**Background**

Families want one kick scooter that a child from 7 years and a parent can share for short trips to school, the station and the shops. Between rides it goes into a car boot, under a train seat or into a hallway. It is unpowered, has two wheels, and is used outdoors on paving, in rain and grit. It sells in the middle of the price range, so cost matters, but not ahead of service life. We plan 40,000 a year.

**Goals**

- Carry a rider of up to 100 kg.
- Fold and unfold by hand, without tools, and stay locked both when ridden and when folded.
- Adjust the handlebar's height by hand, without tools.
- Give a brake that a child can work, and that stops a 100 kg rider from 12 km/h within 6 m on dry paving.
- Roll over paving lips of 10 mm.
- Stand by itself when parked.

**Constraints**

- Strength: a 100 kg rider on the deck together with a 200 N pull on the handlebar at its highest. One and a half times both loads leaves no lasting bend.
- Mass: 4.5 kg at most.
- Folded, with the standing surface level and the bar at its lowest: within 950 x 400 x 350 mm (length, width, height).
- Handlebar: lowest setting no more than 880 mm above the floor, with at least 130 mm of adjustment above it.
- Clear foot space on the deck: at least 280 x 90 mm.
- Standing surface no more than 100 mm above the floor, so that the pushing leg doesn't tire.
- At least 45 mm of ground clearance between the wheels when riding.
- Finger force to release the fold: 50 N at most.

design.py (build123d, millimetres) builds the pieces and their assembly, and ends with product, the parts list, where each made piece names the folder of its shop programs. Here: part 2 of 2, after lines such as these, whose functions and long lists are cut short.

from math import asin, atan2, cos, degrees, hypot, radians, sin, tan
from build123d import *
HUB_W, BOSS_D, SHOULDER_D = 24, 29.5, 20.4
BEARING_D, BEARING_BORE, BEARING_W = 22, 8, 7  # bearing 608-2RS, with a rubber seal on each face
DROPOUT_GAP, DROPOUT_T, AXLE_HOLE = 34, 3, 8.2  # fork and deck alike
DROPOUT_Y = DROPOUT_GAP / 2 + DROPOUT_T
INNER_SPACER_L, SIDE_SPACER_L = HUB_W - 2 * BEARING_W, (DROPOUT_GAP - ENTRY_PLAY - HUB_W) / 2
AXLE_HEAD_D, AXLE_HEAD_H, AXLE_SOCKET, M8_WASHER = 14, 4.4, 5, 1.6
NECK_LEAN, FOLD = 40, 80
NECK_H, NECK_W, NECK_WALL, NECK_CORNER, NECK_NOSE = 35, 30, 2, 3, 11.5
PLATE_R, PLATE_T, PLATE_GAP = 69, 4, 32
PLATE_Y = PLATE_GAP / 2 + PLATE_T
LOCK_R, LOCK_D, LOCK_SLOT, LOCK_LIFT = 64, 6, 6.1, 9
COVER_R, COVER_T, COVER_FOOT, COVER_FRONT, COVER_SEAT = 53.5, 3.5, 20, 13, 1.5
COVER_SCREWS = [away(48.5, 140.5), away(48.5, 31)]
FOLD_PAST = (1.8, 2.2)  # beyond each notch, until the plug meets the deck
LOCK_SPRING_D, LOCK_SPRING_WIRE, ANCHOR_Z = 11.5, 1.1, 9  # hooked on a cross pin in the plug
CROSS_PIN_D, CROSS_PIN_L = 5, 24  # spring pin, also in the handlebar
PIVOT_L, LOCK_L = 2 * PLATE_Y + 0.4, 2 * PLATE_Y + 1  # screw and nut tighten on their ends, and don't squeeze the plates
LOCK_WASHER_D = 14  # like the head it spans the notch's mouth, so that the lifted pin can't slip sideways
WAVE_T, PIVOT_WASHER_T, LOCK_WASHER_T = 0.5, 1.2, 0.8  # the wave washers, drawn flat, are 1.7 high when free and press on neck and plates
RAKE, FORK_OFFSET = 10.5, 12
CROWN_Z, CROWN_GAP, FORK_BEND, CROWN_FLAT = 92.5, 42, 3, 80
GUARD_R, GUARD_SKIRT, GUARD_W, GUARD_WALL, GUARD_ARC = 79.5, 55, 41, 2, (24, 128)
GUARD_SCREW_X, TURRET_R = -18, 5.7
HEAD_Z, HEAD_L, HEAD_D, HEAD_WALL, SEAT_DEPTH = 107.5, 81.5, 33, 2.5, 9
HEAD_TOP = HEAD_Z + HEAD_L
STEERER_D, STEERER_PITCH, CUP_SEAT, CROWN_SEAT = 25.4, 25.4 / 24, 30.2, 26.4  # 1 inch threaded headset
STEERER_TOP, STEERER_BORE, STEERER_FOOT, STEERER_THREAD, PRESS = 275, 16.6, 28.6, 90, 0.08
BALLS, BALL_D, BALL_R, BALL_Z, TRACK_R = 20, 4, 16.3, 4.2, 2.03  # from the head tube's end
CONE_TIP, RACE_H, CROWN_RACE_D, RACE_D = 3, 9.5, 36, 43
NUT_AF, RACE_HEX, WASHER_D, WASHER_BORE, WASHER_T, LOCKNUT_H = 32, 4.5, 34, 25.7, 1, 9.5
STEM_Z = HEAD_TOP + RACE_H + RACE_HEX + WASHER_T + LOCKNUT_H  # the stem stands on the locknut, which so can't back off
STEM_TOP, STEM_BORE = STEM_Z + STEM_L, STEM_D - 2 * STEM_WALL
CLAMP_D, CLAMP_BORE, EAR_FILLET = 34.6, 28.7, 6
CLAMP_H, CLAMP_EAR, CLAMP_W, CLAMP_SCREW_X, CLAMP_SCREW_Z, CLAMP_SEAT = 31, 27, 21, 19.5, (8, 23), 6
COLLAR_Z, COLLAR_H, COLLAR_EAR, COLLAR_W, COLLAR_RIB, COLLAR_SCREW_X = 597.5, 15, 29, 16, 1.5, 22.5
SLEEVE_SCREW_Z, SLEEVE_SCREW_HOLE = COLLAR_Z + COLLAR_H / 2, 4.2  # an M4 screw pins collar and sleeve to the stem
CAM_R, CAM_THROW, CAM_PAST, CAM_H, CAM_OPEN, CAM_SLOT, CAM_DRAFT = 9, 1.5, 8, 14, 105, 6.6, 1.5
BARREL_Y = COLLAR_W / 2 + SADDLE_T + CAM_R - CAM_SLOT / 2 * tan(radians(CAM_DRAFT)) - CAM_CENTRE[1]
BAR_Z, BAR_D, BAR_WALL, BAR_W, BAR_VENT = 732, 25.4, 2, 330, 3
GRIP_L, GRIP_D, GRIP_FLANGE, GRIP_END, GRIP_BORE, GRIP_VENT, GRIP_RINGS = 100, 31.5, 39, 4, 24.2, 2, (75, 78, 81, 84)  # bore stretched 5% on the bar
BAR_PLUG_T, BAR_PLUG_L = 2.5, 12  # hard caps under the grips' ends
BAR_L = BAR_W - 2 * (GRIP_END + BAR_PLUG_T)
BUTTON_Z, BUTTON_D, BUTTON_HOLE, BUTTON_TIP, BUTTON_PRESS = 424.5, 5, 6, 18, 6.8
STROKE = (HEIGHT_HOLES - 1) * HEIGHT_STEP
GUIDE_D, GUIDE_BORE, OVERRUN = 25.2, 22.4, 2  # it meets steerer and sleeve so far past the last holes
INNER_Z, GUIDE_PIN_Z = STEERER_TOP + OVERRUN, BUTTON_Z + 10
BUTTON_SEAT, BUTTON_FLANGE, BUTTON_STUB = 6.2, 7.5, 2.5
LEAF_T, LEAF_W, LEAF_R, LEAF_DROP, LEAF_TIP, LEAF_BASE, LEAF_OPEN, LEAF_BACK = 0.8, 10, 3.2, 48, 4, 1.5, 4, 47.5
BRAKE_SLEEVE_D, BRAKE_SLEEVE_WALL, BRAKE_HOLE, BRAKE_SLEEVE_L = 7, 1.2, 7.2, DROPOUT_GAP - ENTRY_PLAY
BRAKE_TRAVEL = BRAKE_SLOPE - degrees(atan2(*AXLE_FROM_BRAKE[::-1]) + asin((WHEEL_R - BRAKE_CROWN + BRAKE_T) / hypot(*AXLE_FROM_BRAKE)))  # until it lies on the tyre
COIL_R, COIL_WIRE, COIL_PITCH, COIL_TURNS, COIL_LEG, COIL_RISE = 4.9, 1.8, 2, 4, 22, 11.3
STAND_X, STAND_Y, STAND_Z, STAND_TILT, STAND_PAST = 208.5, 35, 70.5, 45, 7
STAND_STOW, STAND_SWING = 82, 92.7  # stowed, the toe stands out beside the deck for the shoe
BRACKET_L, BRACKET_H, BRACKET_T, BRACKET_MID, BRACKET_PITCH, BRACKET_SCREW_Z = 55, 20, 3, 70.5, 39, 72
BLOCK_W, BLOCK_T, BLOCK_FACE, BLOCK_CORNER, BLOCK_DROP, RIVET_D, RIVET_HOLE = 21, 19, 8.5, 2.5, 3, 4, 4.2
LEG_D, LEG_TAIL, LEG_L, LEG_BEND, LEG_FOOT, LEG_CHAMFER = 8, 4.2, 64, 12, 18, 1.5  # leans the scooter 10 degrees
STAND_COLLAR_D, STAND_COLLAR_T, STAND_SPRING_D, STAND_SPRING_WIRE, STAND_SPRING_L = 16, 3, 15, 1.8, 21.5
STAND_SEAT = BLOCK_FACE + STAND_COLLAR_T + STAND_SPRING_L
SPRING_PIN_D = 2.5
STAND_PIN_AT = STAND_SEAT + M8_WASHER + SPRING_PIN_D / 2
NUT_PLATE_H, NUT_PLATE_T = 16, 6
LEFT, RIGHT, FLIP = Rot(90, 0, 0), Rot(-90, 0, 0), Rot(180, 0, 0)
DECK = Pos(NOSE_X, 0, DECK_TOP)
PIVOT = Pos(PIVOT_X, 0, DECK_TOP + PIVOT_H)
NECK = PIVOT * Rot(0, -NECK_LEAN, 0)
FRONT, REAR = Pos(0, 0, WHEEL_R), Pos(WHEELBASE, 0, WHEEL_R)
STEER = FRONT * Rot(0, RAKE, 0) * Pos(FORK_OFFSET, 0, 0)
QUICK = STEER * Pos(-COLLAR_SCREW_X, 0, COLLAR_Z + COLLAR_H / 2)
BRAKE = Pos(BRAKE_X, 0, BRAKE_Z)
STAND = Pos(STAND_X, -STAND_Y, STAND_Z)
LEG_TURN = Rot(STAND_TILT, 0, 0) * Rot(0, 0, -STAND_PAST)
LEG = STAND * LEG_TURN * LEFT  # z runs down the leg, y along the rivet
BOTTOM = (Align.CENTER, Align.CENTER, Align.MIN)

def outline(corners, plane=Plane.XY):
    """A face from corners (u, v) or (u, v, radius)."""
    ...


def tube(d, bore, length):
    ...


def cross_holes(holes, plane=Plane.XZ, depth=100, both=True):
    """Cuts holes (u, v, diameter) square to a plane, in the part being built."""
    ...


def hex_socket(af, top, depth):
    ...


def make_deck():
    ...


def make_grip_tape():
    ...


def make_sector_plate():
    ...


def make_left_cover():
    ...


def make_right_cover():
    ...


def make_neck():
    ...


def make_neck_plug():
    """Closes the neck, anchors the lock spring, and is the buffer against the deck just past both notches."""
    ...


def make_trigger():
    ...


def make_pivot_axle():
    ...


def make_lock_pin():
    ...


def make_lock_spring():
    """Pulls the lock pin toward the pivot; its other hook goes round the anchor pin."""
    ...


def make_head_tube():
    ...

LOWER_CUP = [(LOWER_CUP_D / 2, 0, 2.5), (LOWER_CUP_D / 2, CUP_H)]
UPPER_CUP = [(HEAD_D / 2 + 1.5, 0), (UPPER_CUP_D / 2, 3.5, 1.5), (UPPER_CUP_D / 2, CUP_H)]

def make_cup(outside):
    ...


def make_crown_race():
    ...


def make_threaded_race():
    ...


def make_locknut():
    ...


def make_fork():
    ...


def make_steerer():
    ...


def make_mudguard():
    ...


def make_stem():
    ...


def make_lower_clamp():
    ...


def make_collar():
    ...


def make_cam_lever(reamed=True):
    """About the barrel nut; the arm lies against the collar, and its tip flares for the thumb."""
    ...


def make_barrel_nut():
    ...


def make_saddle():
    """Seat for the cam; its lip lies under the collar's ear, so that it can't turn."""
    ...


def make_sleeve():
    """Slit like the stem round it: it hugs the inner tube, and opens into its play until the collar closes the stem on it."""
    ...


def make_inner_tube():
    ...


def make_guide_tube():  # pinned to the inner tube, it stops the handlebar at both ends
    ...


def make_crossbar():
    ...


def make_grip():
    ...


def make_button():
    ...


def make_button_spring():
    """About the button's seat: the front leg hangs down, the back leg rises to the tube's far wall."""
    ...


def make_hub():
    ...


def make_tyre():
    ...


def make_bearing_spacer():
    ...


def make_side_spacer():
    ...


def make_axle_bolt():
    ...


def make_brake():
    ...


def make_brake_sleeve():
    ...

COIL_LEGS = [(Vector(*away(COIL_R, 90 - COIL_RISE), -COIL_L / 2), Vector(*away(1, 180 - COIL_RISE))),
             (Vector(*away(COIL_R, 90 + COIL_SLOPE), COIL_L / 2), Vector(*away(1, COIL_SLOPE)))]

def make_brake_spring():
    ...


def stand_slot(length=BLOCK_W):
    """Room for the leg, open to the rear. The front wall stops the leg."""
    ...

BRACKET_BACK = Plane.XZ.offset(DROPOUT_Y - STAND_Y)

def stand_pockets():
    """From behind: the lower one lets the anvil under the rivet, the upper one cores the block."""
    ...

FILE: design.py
def make_stand_bracket(drilled=True):
    with BuildPart() as bracket:
        with BuildSketch(BRACKET_BACK):
            with Locations((0, BRACKET_MID - STAND_Z - BLOCK_DROP / 2)):
                Rectangle(BLOCK_W, BRACKET_H + BLOCK_DROP)
        extrude(amount=30, taper=1.5)
        split(bisect_by=Plane(LEG_TURN).offset(BLOCK_T / 2), keep=Keep.BOTTOM)
        down, stowed = (Plane(LEG_TURN * Rot(0, 0, angle) * LEFT).offset(BLOCK_FACE) for angle in (0, STAND_STOW))
        split(bisect_by=down, keep=Keep.BOTTOM)
        split(bisect_by=stowed, keep=Keep.BOTTOM)
        fillet(bracket.faces().filter_by(down)[0].edges().sort_by(Axis.X)[-1], BLOCK_CORNER)  # the collar rides over this corner
        with BuildSketch(BRACKET_BACK):
            with Locations((0, BRACKET_MID - STAND_Z)):
                RectangleRounded(BRACKET_L, BRACKET_H, 1)
        extrude(amount=BRACKET_T, taper=1.5)
        add(stand_pockets(), mode=Mode.SUBTRACT)
        add(stand_slot(), mode=Mode.SUBTRACT)
        cross_holes([(x, BRACKET_SCREW_Z - STAND_Z, 6.6) for x in (-BRACKET_PITCH / 2, BRACKET_PITCH / 2)])
        if drilled:
            cross_holes([(0, 0, RIVET_HOLE)], Plane(LEG_TURN), BLOCK_T / 2 + 0.5)
    return bracket.part


def make_stand_leg():
    with BuildPart() as leg:
        with BuildLine(Plane.YZ) as path:
            shank = Line((0, -LEG_TAIL), (0, LEG_L))
            bend = JernArc(shank @ 1, shank % 1, LEG_BEND, -STAND_TILT)
            Line(bend @ 1, bend @ 1 + (bend % 1) * LEG_FOOT)
        with BuildSketch(Plane.XY.offset(-LEG_TAIL)):
            Circle(LEG_D / 2)
        sweep(path=path.line)
        chamfer([face.edge() for face in leg.faces().filter_by(GeomType.PLANE)], LEG_CHAMFER)
        cross_holes([(0, 0, RIVET_HOLE)])
        cross_holes([(0, STAND_PIN_AT, SPRING_PIN_D)], Plane.YZ)
    return leg.part


def make_stand_collar():
    bore, t = LEG_D / 2 + 0.15, STAND_COLLAR_T
    with BuildPart() as collar:
        revolve(outline([(bore, 0), (STAND_COLLAR_D / 2, 0, 0.5), (STAND_COLLAR_D / 2 - 0.1, t), (5.6, t), (5.4, t + 4), (bore + 0.1, t + 4)], Plane.XZ))
    return collar.part


def make_stand_spring():
    return tube(STAND_SPRING_D, STAND_SPRING_D - 2 * STAND_SPRING_WIRE, STAND_SPRING_L)


def make_nut_plate():
    with BuildPart() as plate:
        with BuildSketch():
            RectangleRounded(BRACKET_L, NUT_PLATE_H, 3)
        extrude(amount=NUT_PLATE_T)
        cross_holes([(x, 0, 6) for x in (-BRACKET_PITCH / 2, BRACKET_PITCH / 2)], Plane.XY)
    return plate.part


# ---- Bought parts
def make_screw(d, length, head, height, crown, socket=0):
    """Head of that diameter and height, narrowing to crown; a hexagon socket, or else a cross recess."""
    rim = height - 0.6 if head - crown <= 1 else 0.3 * height
    with BuildPart() as screw:
        with BuildSketch(Plane.XZ):
            with BuildLine():
                Polyline((crown / 2, height), (0, height), (0, -length), (0.4 * d, -length), (d / 2, 0.1 * d - length), (d / 2, 0), (head / 2, 0), (head / 2, rim))
                RadiusArc((head / 2, rim), (crown / 2, height), -head / 2)
            make_face()
        revolve()
        if socket:
            hex_socket(socket, height, 0.55 * height)
        else:
            with Locations((0, 0, height)):
                Box(crown * 0.8, d / 5, height, mode=Mode.SUBTRACT)
                Box(d / 5, crown * 0.8, height, mode=Mode.SUBTRACT)
    return screw.part


def make_lock_nut(d, af, hexagon, height):
    with BuildPart() as nut:
        with BuildSketch():
            RegularPolygon(af / 2, 6, major_radius=False)
        extrude(amount=hexagon)
        with Locations((0, 0, hexagon)):
            Cone(0.47 * af, 0.4 * af, height - hexagon, align=BOTTOM)
        cross_holes([(0, 0, d)], Plane.XY)
    return nut.part


def make_bar_plug():  # its ribs are drawn squeezed into the tube
    bore, room = BAR_D / 2 - BAR_WALL, BAR_D / 2 - BAR_WALL - 2
    profile = [(0, BAR_PLUG_T), (BAR_D / 2, BAR_PLUG_T, 2), (BAR_D / 2, 0), (bore, 0), (bore, 1 - BAR_PLUG_L), (bore - 1, -BAR_PLUG_L), (room, -BAR_PLUG_L), (room, 0), (0, 0)]
    with BuildPart() as plug:
        revolve(outline(profile, Plane.XZ))
    return plug.part


def make_rivet():
    r = RIVET_D / 2
    with BuildPart() as rivet:
        revolve(outline([(0, 2.4), (3.5, 2.4, 2.3), (3.5, 0), (r, 0), (r, -BLOCK_T), (3.5, -BLOCK_T), (3.5, -BLOCK_T - 2.4, 2.3), (0, -BLOCK_T - 2.4)], Plane.XZ))
    return rivet.part


def make_ball_ring():
    with BuildPart() as ring:
        Cylinder(BALL_R + 1, 0.6)
        Cylinder(BALL_R - 1, 0.6, mode=Mode.SUBTRACT)
        with PolarLocations(BALL_R, BALLS):
            Sphere(BALL_D / 2)
    return ring.part


if __name__ == "__main__":
    plate, ball_ring, grip, hub, tyre = make_sector_plate(), make_ball_ring(), make_grip(), make_hub(), make_tyre()
    bearing_spacer, side_spacer = make_bearing_spacer(), make_side_spacer()
    inner_ring, outer_ring = tube(12.5, BEARING_BORE, BEARING_W), tube(BEARING_D, 13, BEARING_W)
    axle_bolt, axle_nut, m8_washer, m4_nut = make_axle_bolt(), make_lock_nut(8, 13, 6.8, 9.2), tube(16, 8.4, M8_WASHER), make_lock_nut(4, 7, 3.2, 5)
    cross_pin, bar_plug = Pos(0, CROSS_PIN_L / 2, 0) * LEFT * tube(CROSS_PIN_D, 3, CROSS_PIN_L), make_bar_plug()
    cover_screw, clamp_screw, stand_screw = make_screw(2.5, 5, 5, 2.1, 2.9), make_screw(6, 16, 10, 6, 9, 5), make_screw(6, 12, 10.5, 3.3, 4.8, 4)
    wheels = [FRONT * LEFT * Rot(0, 0, -83), REAR * LEFT * Rot(0, 0, -96)]
    sides = [axle * side for axle in (FRONT, REAR) for side in (LEFT, RIGHT)]
    lower, upper = STEER * Pos(0, 0, HEAD_Z) * FLIP, STEER * Pos(0, 0, HEAD_TOP)
    lock, button = NECK * Pos(0, 0, LOCK_R), STEER * Pos(-BUTTON_SEAT, 0, BUTTON_Z - (BUTTON_HOLE - BUTTON_D) / 2 + 0.02)
    bar, stem = STEER * Pos(0, 0, BAR_Z), STEER * Pos(0, 0, STEM_Z)
    guard_seat, stand_seat = STEER * Pos(GUARD_SCREW_X, 0, CROWN_Z - DROPOUT_T - GUARD_WALL) * FLIP, Pos(STAND_X, 0, BRACKET_SCREW_Z) * LEFT
    up = lambda z: Pos(0, 0, z)

    assembly = Compound(children=[
        DECK * make_deck(),  # Deck
        DECK * make_grip_tape(),  # Grip tape
        *[PIVOT * LEFT * up(z) * plate for z in (PLATE_GAP / 2, -PLATE_Y)],  # Sector plate
        PIVOT * LEFT * up(PLATE_Y) * make_left_cover(),  # Left cover
        PIVOT * LEFT * up(-PLATE_Y) * make_right_cover(),  # Right cover
        *[PIVOT * Pos(x, 0, z) * side * up(PLATE_Y + COVER_SEAT) * cover_screw for side in (LEFT, RIGHT) for x, z in COVER_SCREWS],  # Cover screw
        PIVOT * LEFT * up(PLATE_Y) * make_pivot_axle(),  # Pivot axle
        *[PIVOT * side * up((NECK_W + PLATE_GAP) / 4 - WAVE_T / 2) * tube(16, 8.4, WAVE_T) for side in (LEFT, RIGHT)],  # Wave washer
        PIVOT * RIGHT * up(PIVOT_L - PLATE_Y) * tube(15, 5.3, PIVOT_WASHER_T),  # Pivot washer
        PIVOT * RIGHT * up(PIVOT_L - PLATE_Y + PIVOT_WASHER_T) * make_screw(5, 16, 9.5, 2.75, 3.8, 3),  # Pivot screw
        NECK * make_neck(),  # Neck
        NECK * make_neck_plug(),  # Neck plug
        NECK * up(ANCHOR_Z) * cross_pin,  # Anchor pin
        NECK * make_trigger(),  # Trigger
        lock * LEFT * up(LOCK_L / 2) * make_lock_pin(),  # Lock pin
        lock * RIGHT * up(LOCK_L / 2) * tube(LOCK_WASHER_D, 4.3, LOCK_WASHER_T),  # Lock pin washer
        lock * RIGHT * up(LOCK_L / 2 + LOCK_WASHER_T) * m4_nut,  # Lock pin nut
        NECK * up(ANCHOR_Z - (CROSS_PIN_D + LOCK_SPRING_WIRE) / 2) * make_lock_spring(),  # Lock spring
        STEER * up(HEAD_Z) * make_head_tube(),  # Head tube

        lower * make_cup(LOWER_CUP),  # Lower cup
        upper * make_cup(UPPER_CUP),  # Upper cup
        *[end * up(BALL_Z) * ball_ring for end in (lower, upper)],  # Ball ring
        lower * make_crown_race(),  # Crown race
        upper * Rot(0, 0, 30) * make_threaded_race(),  # Threaded race
        upper * up(RACE_H + RACE_HEX) * tube(WASHER_D, WASHER_BORE, WASHER_T),  # Headset washer
        upper * up(RACE_H + RACE_HEX + WASHER_T) * Rot(0, 0, 30) * make_locknut(),  # Locknut
        STEER * make_fork(),  # Fork
        STEER * make_steerer(),  # Steerer
        STEER * Pos(-FORK_OFFSET, 0, 0) * make_mudguard(),  # Mudguard
        guard_seat * tube(7, 3.2, 0.5),  # Mudguard washer
        guard_seat * up(0.5) * make_screw(3, 6, 5.7, 1.65, 2.3, 2),  # Mudguard screw
        stem * make_stem(),  # Stem
        stem * make_lower_clamp(),  # Lower clamp
        *[stem * Pos(CLAMP_SCREW_X, -CLAMP_SEAT, z) * LEFT * clamp_screw for z in CLAMP_SCREW_Z],  # Clamp screw
        STEER * up(COLLAR_Z) * Rot(0, 0, 180) * make_collar(),  # Collar
        STEER * Pos(CLAMP_D / 2 + COLLAR_RIB, 0, SLEEVE_SCREW_Z) * Rot(0, 90, 0) * make_screw(4, 8, 7.6, 2.2, 3, 2.5),  # Sleeve screw
        QUICK * LEFT * up(COLLAR_W / 2) * make_screw(6, 30, 10, 6, 9, 5),  # Collar screw
        QUICK * RIGHT * up(COLLAR_W / 2) * make_saddle(),  # Saddle
        QUICK * Pos(0, BARREL_Y, 0) * make_barrel_nut(),  # Barrel nut
        QUICK * Pos(0, BARREL_Y, 0) * make_cam_lever(),  # Cam lever
        STEER * up(STEM_TOP) * make_sleeve(),  # Sleeve
        STEER * up(INNER_Z) * make_inner_tube(),  # Inner tube
        STEER * up(INNER_Z) * make_guide_tube(),  # Guide tube
        STEER * up(GUIDE_PIN_Z) * cross_pin,  # Guide pin
        bar * LEFT * up(-BAR_L / 2) * make_crossbar(),  # Crossbar
        *[bar * side * up(BAR_L / 2) * bar_plug for side in (LEFT, RIGHT)],  # Bar plug
        *[bar * side * up(BAR_W / 2 - GRIP_L) * grip for side in (LEFT, RIGHT)],  # Grip
        button * Rot(0, -90, 0) * make_button(),  # Button
        button * make_button_spring(),  # Button spring
        *[wheel * hub for wheel in wheels],  # Hub
        *[wheel * tyre for wheel in wheels],  # Tyre
        *[side * up(INNER_SPACER_L / 2) * outer_ring for side in sides],  # Bearing outer ring
        *[side * up(INNER_SPACER_L / 2) * inner_ring for side in sides],  # Bearing inner ring
        *[side * up(-INNER_SPACER_L / 2) * bearing_spacer for side in sides[::2]],  # Bearing spacer
        *[side * up(HUB_W / 2) * side_spacer for side in sides],  # Side spacer
        *[side * up(DROPOUT_Y) * axle_bolt for side in sides[::2]],  # Axle bolt
        *[side * up(DROPOUT_Y) * m8_washer for side in sides[1::2]],  # Axle washer
        *[side * up(DROPOUT_Y + M8_WASHER) * axle_nut for side in sides[1::2]],  # Axle nut
        BRAKE * make_brake(),  # Brake
        BRAKE * LEFT * up(-BRAKE_SLEEVE_L / 2) * make_brake_sleeve(),  # Brake sleeve
        BRAKE * LEFT * make_brake_spring(),  # Brake spring
        BRAKE * LEFT * up(DROPOUT_Y) * make_screw(4, 50, 8, 3.1, 4.9),  # Brake screw
        BRAKE * RIGHT * up(DROPOUT_Y) * m4_nut,  # Brake nut
        STAND * make_stand_bracket(),  # Stand bracket
        *[stand_seat * Pos(x, 0, DROPOUT_Y + BRACKET_T) * stand_screw for x in (-BRACKET_PITCH / 2, BRACKET_PITCH / 2)],  # Stand screw
        stand_seat * up(DROPOUT_GAP / 2 - NUT_PLATE_T) * make_nut_plate(),  # Nut plate
        STAND * LEG_TURN * up(BLOCK_T / 2) * make_rivet(),  # Stand rivet
        LEG * make_stand_leg(),  # Stand leg
        LEG * up(BLOCK_FACE) * make_stand_collar(),  # Stand collar
        LEG * up(BLOCK_FACE + STAND_COLLAR_T) * make_stand_spring(),  # Stand spring
        LEG * up(STAND_SEAT) * m8_washer,  # Stand washer
        LEG * up(STAND_PIN_AT) * Rot(0, 90, 0) * up(-6) * tube(SPRING_PIN_D, 1.5, 12),  # Stand pin
    ])

    def at(frame, x=0, y=0, z=0):
        return list((frame * Pos(x, y, z)).position)

    def way(frame, x=0, y=0, z=0):
        return list((Rot(*frame.orientation) * Pos(x, y, z)).position)

    def copies(*names):
        return [name if name[-1].isdigit() else name + "-1" for name in names]

    def put(names, direction=None, travel=60, **more):
        names = [names] if isinstance(names, str) else names
        step = {"put": [n if n[0] == "@" else copies(n)[0] for n in names], **more}
        return {**step, "from": direction, "travel": travel} if direction else step

    def wheel_steps(k):
        near, far = 2 * k - 1, 2 * k
        return [{"group": f"wheel {k}", "steps": [
                    put(f"Hub-{k}"), put(f"Tyre-{k}", in_place="poured"),  # injected round the hub
                    put([f"Bearing outer ring-{near}", f"Bearing inner ring-{near}"], NEAR, 20), put(f"Bearing spacer-{k}", FAR, 30),
                    put([f"Bearing outer ring-{far}", f"Bearing inner ring-{far}"], FAR, 20)]},
                put(f"@wheel {k}", BELOW, 160), put([f"Side spacer-{near}", f"Side spacer-{far}"], BELOW, 90),  # slid in beside the bearings, onto the bolt's line
                put(f"Axle bolt-{k}", NEAR), put(f"Axle washer-{k}", FAR, 20), put(f"Axle nut-{k}", FAR, 20)]

    NEAR, FAR, ABOVE, BELOW, Y = [0, -1, 0], [0, 1, 0], [0, 0, 1], [0, 0, -1], [0, 1, 0]
    STEM_UP, STEM_DOWN, NECK_UP, NECK_DOWN = way(STEER, z=1), way(STEER, z=-1), way(NECK, z=1), way(NECK, z=-1)
    PINK, BLACK, PLASTIC, ZINC, DARK, FLAKE = "#e98bc3 paint", "black paint", "black plastic", "zinc steel", "black zinc", "black zinc flake"
    AL, STEEL, STRONG, BOLT, NYLON, FILLED, SPRING = "aluminium 6061-T6", "mild steel S235", "structural steel S355", "bolt steel 23MnB4", "PA6", "PA6-GF30", "spring steel"
    AL_T4 = "aluminium 6061-T4"  # as bought and welded
    made = {
        "Deck": (AL_T4, PINK), "Sector plate": (AL_T4, PINK), "Left cover": ("PP", PLASTIC), "Right cover": ("PP", PLASTIC),
        "Grip tape": ("PET", "#3a3a3a plastic"),  # the film comes with grit on top and adhesive below
        "Pivot axle": (BOLT, DARK), "Neck": (STRONG, PINK), "Neck plug": (FILLED, PLASTIC), "Trigger": (FILLED, PLASTIC),
        "Lock pin": (BOLT, DARK), "Lock spring": (SPRING, ZINC), "Head tube": (STRONG, PINK), "Fork": (STRONG, PINK),
        "Steerer": (STRONG, PINK), "Mudguard": ("PP", PLASTIC), "Stem": (STRONG, PINK), "Lower clamp": (AL, BLACK), "Collar": (AL, BLACK),
        "Saddle": (FILLED, PLASTIC), "Barrel nut": (STEEL, ZINC), "Cam lever": ("aluminium A380", BLACK), "Sleeve": (NYLON, PLASTIC),
        "Inner tube": (AL_T4, "aluminium"), "Guide tube": ("acetal (POM)", PLASTIC), "Crossbar": (AL_T4, "aluminium"), "Grip": ("TPE", "black rubber"),
        "Button": ("cold-heading steel C10C", "chrome"), "Button spring": ("stainless spring steel 301", "stainless steel"), "Hub": (FILLED, "white plastic"),
        "Tyre": ("TPU", PLASTIC), "Bearing spacer": (STEEL, ZINC), "Side spacer": (STEEL, ZINC), "Axle bolt": (BOLT, DARK), "Brake": (STEEL, BLACK), "Brake sleeve": (STEEL, ZINC),
        "Brake spring": (SPRING, ZINC), "Stand bracket": ("aluminium A380", BLACK), "Nut plate": (STEEL, ZINC), "Stand leg": (STRONG, BLACK),
        "Stand collar": ("acetal (POM)", PLASTIC), "Stand spring": (SPRING, ZINC)}
    black_bought = {  # machine screws that have no lock nut carry a thread-locking patch
        "Cover screw": "ISO7045 M2.5x5", "Pivot screw": "ISO7380 M5x16", "Lock pin nut": "ISO10511 M4", "Mudguard screw": "ISO7380 M3x6",
        "Mudguard washer": "ISO7089 M3", "Wave washer": "DIN137 M8", "Sleeve screw": "ISO7380 M4x8",
        "Clamp screw": "ISO4762 M6x16", "Collar screw": "ISO4762 M6x30", "Axle washer": "ISO7089 M8", "Axle nut": "ISO7040 M8",
        "Brake nut": "ISO10511 M4", "Stand screw": "ISO7380 M6x12", "Stand rivet": "RIVET 4x19"}
    pieces = {name: {"folder": name.lower().replace(" ", "_"), "material": material, "finish": finish} for name, (material, finish) in made.items()}
    pieces |= {name: {"bought": size, "finish": FLAKE} for name, size in black_bought.items()}
    pieces |= {"Stand washer": {"bought": "ISO7089 M8"},
               "Stand pin": {"bought": "spring pin ISO 8752 2.5 x 12", "material": SPRING, "finish": FLAKE, "grams": 0.3},
               "Lock pin washer": {"bought": "large washer NF E 25-513 L M4, 4.3 x 14 x 0.8", "material": STEEL, "finish": FLAKE, "grams": 0.9},
               "Pivot washer": {"bought": "large washer ISO 7093 M5", "material": STEEL, "finish": FLAKE, "grams": 1.5},
               "Brake screw": {"bought": "pan head screw DIN 7985 M4 x 50", "material": BOLT, "finish": FLAKE, "grams": 5,
                               "threads": [{"male": True, "d": 4, "pitch": 0.7, "from": [0, 0, 0], "to": [0, 0, -50]}]},
               "Bar plug": {"bought": "ribbed tube plug for 25.4 x 2 tube", "material": "HDPE", "finish": PLASTIC, "grams": 2.5},
               "Ball ring": {"bought": "caged ball ring for a 1 inch headset, 20 balls", "material": "bearing steel 100Cr6", "finish": "steel", "grams": 6}}
    for name, grams in {"Bearing outer ring": 9, "Bearing inner ring": 3}.items():  # balls and seals are drawn with the outer ring
        pieces[name] = {"bought": "sealed ball bearing 608-2RS, 8 x 22 x 7", "material": "bearing steel 100Cr6", "finish": "steel", "grams": grams}
    for name in ("Anchor pin", "Guide pin"):
        pieces[name] = {"bought": "spring pin ISO 8752 5 x 24", "material": SPRING, "finish": FLAKE, "grams": 2.3}
    for name, grams in {"Lower cup": 24, "Upper cup": 32, "Crown race": 15, "Threaded race": 40, "Headset washer": 3, "Locknut": 26}.items():
        pieces[name] = {"bought": f"{name.lower()} of a 1 inch threaded headset", "material": "case-hardening steel 16MnCr5", "finish": DARK, "grams": grams}
    pieces["Button"]["set"] = True
    pieces["Button spring"]["flexible"] = True
    for name, male, z0, z1 in (("Steerer", True, STEERER_TOP, STEERER_TOP - STEERER_THREAD), ("Threaded race", False, CONE_TIP, RACE_H + RACE_HEX), ("Locknut", False, 0, LOCKNUT_H)):
        pieces[name]["threads"] = [{"male": male, "d": STEERER_D, "pitch": STEERER_PITCH, "from": [0, 0, z0], "to": [0, 0, z1]}]

    product = {
        "name": "Folding kick scooter",
        "yearly": 40000,
        "pieces": pieces,
        "bodies": {
            "frame": copies("Deck"),
            "neck": copies("Neck", "Neck plug", "Anchor pin", "Head tube", "Lower cup", "Upper cup", "Lock spring",
                           "Ball ring-1", "Ball ring-2"),  # the balls roll round at half the steering angle
            "latch": copies("Trigger", "Lock pin", "Lock pin washer", "Lock pin nut"),
            "fork": copies("Fork", "Steerer", "Crown race", "Threaded race", "Headset washer", "Locknut", "Mudguard", "Mudguard washer", "Mudguard screw", "Stem", "Lower clamp",
                           "Clamp screw-1", "Clamp screw-2", "Collar", "Sleeve screw", "Collar screw", "Saddle", "Barrel nut", "Sleeve", "Axle bolt-1", "Axle washer-1", "Axle nut-1",
                           "Side spacer-1", "Side spacer-2", "Bearing inner ring-1", "Bearing inner ring-2", "Bearing spacer-1"),
            "lever": copies("Cam lever"),
            "bar": copies("Inner tube", "Guide tube", "Guide pin", "Crossbar", "Bar plug-1", "Bar plug-2", "Grip-1", "Grip-2", "Button", "Button spring"),
            "front wheel": copies("Hub-1", "Tyre-1", "Bearing outer ring-1", "Bearing outer ring-2"),
            "rear wheel": copies("Hub-2", "Tyre-2", "Bearing outer ring-3", "Bearing outer ring-4"),
            "brake": copies("Brake"),
            "leg": copies("Stand leg", "Stand pin", "Stand washer", "Stand spring"),
            "detent": copies("Stand collar")},
        "joins": [[*copies(a, b), how] for a, b, how in [
            # TIG with 4643 filler, in T4; deck and T-bar are then each aged to T6 as one weldment, 8 hours at 175 C, before their coat
            ("Sector plate-1", "Deck", "weld"), ("Sector plate-2", "Deck", "weld"), ("Crossbar", "Inner tube", "weld"),
            ("Head tube", "Neck", "weld"), ("Steerer", "Fork", "weld"),  # MAG
            ("Grip tape", "Deck", "glue"), ("Lower cup", "Head tube", "press"), ("Upper cup", "Head tube", "press"), ("Crown race", "Steerer", "press"),
            ("Lower clamp", "Stem", "clamp"), ("Stem", "Steerer", "clamp"), ("Collar", "Stem", "clamp"), ("Sleeve", "Stem", "clamp"),
            ("Grip-1", "Crossbar", "press"), ("Grip-2", "Crossbar", "press"), ("Button", "Button spring", "stake"),
            ("Button spring", "Inner tube", "snap"),  # wedged in the tube; it is its button that snaps into the hole
            ("Collar screw", "Collar", "clamp"),  # the cam draws its head against the ear, and its patch keeps the setting
            ("Anchor pin", "Neck plug", "press"), ("Guide pin", "Inner tube", "press"), ("Bar plug-1", "Crossbar", "press"), ("Bar plug-2", "Crossbar", "press"),
            ("Tyre-1", "Hub-1", "overmould"), ("Tyre-2", "Hub-2", "overmould"), ("Stand pin", "Stand leg", "press"),
            *[(f"Bearing outer ring-{k}", f"Hub-{(k + 1) // 2}", "press") for k in (1, 2, 3, 4)]]],
        "joints": [
            # The pin locks in both plates, at 0 and at FOLD; between them the hand holds the column
            {"name": "fold", "type": "hinge", "on": "frame", "moves": "neck", "at": at(PIVOT), "axis": Y, "range": [-FOLD_PAST[0], FOLD + FOLD_PAST[1]],
             "after": {"latch": LOCK_LIFT}, "holds_by": copies("Lock pin", "Sector plate-1"), "lifted": True},
            {"name": "latch", "type": "slide", "on": "neck", "moves": "latch", "at": at(lock), "axis": NECK_UP, "range": [0, LOCK_LIFT]},
            {"name": "steer", "type": "hinge", "on": "neck", "moves": "fork", "at": at(lower), "axis": STEM_UP, "holds_by": "hand"},
            {"name": "quick release", "type": "hinge", "on": "fork", "moves": "lever", "at": at(QUICK, y=BARREL_Y), "axis": STEM_UP, "range": [0, CAM_OPEN],
             "holds_by": copies("Cam lever", "Saddle")},
            # The sleeve's key keeps the bar square to the wheel; the button, then the collar through stem and sleeve, hold its height
            {"name": "height", "type": "slide", "on": "fork", "moves": "bar", "at": at(STEER, z=STEM_TOP), "axis": STEM_UP, "range": [-OVERRUN, STROKE + OVERRUN],
             "after": {"quick release": CAM_OPEN, "button": BUTTON_PRESS}, "holds_by": copies("Sleeve", "Inner tube")},
            {"name": "front wheel", "type": "hinge", "on": "fork", "moves": "front wheel", "at": at(FRONT), "axis": Y},
            {"name": "rear wheel", "type": "hinge", "on": "frame", "moves": "rear wheel", "at": at(REAR), "axis": Y},
            {"name": "brake", "type": "hinge", "on": "frame", "moves": "brake", "at": at(BRAKE), "axis": Y, "range": [0, BRAKE_TRAVEL]},
            # The detent holds the leg down, and at STAND_STOW
            {"name": "stand", "type": "hinge", "on": "frame", "moves": "leg", "at": at(STAND), "axis": way(LEG, y=1), "range": [0, STAND_SWING],
             "holds_by": copies("Stand collar", "Stand bracket")},
            {"name": "detent", "type": "slide", "on": "leg", "moves": "detent", "at": at(LEG, z=BLOCK_FACE), "axis": way(LEG, z=1), "range": [0, 2.2]}],
        "limbs": [{"name": "button", "of": "Button spring-1", "box": [[-1, -LEAF_W, -LEAF_DROP], [3, LEAF_W, LEAF_TIP + 1]], "at": at(button, LEAF_T / 2, 0, -LEAF_DROP),
                   "axis": Y, "range": [0, BUTTON_PRESS], "with": copies("Button")}],
        "followers": [{"joint": "detent", "between": copies("Stand collar", "Stand bracket"), "toward": -1}],
        "stops": [{"joint": joint, "at": value, "between": copies(a, b)} for joint, value, a, b in [
            ("fold", -FOLD_PAST[0], "Neck plug", "Deck"), ("fold", FOLD + FOLD_PAST[1], "Neck plug", "Deck"),
            ("latch", 0, "Lock pin", "Sector plate-1"), ("latch", LOCK_LIFT, "Lock pin", "Neck"),
            ("height", -OVERRUN, "Guide tube", "Steerer"), ("height", STROKE + OVERRUN, "Guide tube", "Sleeve"), ("brake", 0, "Brake", "Deck"), ("brake", BRAKE_TRAVEL, "Brake", "Tyre-2"),
            ("stand", 0, "Stand leg", "Stand bracket"), ("stand", STAND_SWING, "Stand leg", "Deck")]],
        "springs": [
            {"copy": "Lock spring-1", "from": ["neck", at(NECK, z=ANCHOR_Z)], "to": ["latch", at(lock)]},
            {"copy": "Stand spring-1", "from": ["detent", at(LEG, z=BLOCK_FACE + STAND_COLLAR_T)], "to": ["leg", at(LEG, z=STAND_SEAT)]},
            {"copy": "Brake spring-1", **{end: [body, at(BRAKE * LEFT, *(root + along * COIL_LEG))]
                                          for end, body, (root, along) in zip(("from", "to"), ("frame", "brake"), COIL_LEGS)}}],
        "rolls": {"along": [-1, 0, 0], "wheels": [["front wheel", "Tyre-1"], ["rear wheel", "Tyre-2"]]},
        "stands": False,
        "carries": [{"on": ["Deck-1"], "newtons": 1000}],
        "order": [
            put("Deck"), put(["Sector plate-1", "Sector plate-2"], ABOVE, 30),
            {"group": "stand", "steps": [
                put("Stand leg"), put("Stand pin", way(LEG, x=1), 20), *[put(name, way(LEG, z=-1), 50) for name in ("Stand washer", "Stand spring", "Stand collar")],
                put("Stand bracket", way(LEG, z=-1), 30), put("Stand rivet", way(LEG, y=1), 30)]},  # its tail is closed through the lower pocket
            put("Nut plate", [-1, 0, 0], 120), put("@stand", NEAR), put(["Stand screw-1", "Stand screw-2"], NEAR, 30),
            {"group": "neck", "steps": [
                put("Neck"), put("Head tube", way(STEER, x=-1), 40), put("Lower cup", STEM_DOWN, 20), put("Upper cup", STEM_UP, 20),
                put("Trigger", way(NECK, x=1), 40), put("Lock spring", NECK_DOWN, 80), put("Lock pin", NEAR), put("Lock pin washer", FAR, 20),
                put("Lock pin nut", FAR, 20), {"group": "plug", "steps": [put("Neck plug"), put("Anchor pin", NEAR, 30)]},
                put("@plug", NECK_DOWN, 30)]},  # the spring is drawn out of the neck, hooked on the pin, and pulls the plug home
            put("@neck", NECK_UP, 120), put(["Wave washer-1", "Wave washer-2"], [-1, 0, 0], 50),  # pushed in between neck and plates, where their spring keeps them
            put("Pivot axle", NEAR), put("Pivot washer", FAR, 20), put("Pivot screw", FAR, 20),
            put("Left cover", NEAR, 20), put(["Cover screw-1", "Cover screw-2"], NEAR, 20), put("Right cover", FAR, 20), put(["Cover screw-3", "Cover screw-4"], FAR, 20),
            {"group": "fork", "steps": [
                put("Fork"), put("Steerer", STEM_UP, 20), put("Crown race", STEM_UP, 170), put("Ball ring-1", STEM_UP, 170),
                put("Mudguard", way(STEER, x=1), 120), put("Mudguard washer", STEM_DOWN, 120), put("Mudguard screw", STEM_DOWN, 120)]},

            put("@fork", STEM_DOWN, 170), *[put(name, STEM_UP, 70) for name in ("Ball ring-2", "Threaded race", "Headset washer", "Locknut")],
            {"group": "brake", "steps": [
                put("Brake"), put("Brake spring", BELOW, 40), put("Brake sleeve", NEAR, 40)]},
            put("@brake", [1, 0, 0], 140), put("Brake screw", NEAR), put("Brake nut", FAR, 20),
            *wheel_steps(1), *wheel_steps(2),
            {"group": "column", "steps": [
                put("Stem"), put("Collar", STEM_UP, 20),
                {"group": "bar", "steps": [
                    put("Inner tube"), put("Crossbar", STEM_UP, 30), put("Bar plug-1", NEAR, 20), put("Bar plug-2", FAR, 20), put("Grip-1", NEAR, 110), put("Grip-2", FAR, 110),
                    put("Sleeve", STEM_DOWN, 380), put("Guide tube", STEM_DOWN, 200), put("Guide pin", NEAR, 30)]},
                put("@bar", STEM_UP, 380), put("Sleeve screw", way(STEER, x=1), 20),
                {"group": "button", "steps": [put("Button spring"), put("Button", way(STEER, x=-1), 20)]},
                put("@button", path=[way(STEER, x=10.2), way(STEER, z=-240)]),  # the spring is pinched shut on its way up
                {"group": "lever", "steps": [put("Cam lever"), put("Barrel nut", STEM_UP, 20)]},
                put("Saddle", FAR, 20), put("@lever", FAR, 30), put("Collar screw", NEAR, 40), put("Lower clamp", STEM_DOWN, 40)]},
            put("@column", STEM_UP, 60), put(["Clamp screw-1", "Clamp screw-2"], NEAR, 30), put("Grip tape", ABOVE, 20)],
        "show": [
            {"move": {"stand": STAND_STOW}, "seconds": 0.5},
            {"move": {"roll": 300, "steer": 20}, "seconds": 1}, {"move": {"roll": 400, "steer": 0, "brake": BRAKE_TRAVEL}, "seconds": 0.6},
            {"move": {"brake": 0, "quick release": CAM_OPEN, "button": BUTTON_PRESS}, "seconds": 0.5},
            {"move": {"height": STROKE}, "seconds": 0.7}, {"move": {"height": 0}, "seconds": 0.5},
            {"move": {"quick release": 0, "button": 0, "latch": LOCK_LIFT}, "seconds": 0.5},
            {"move": {"fold": FOLD}, "seconds": 1.3}, {"move": {"latch": 0}, "seconds": 0.4}],
        "spec": {"size": [768, BAR_W, 810], "grams": 4000, "use": "vehicle, outdoor",
                 "loads": [{"on": "Crossbar-1", "newtons": 200, "way": [1, 0, 0]}, {"joint": "brake", "newtons": 500}]}}
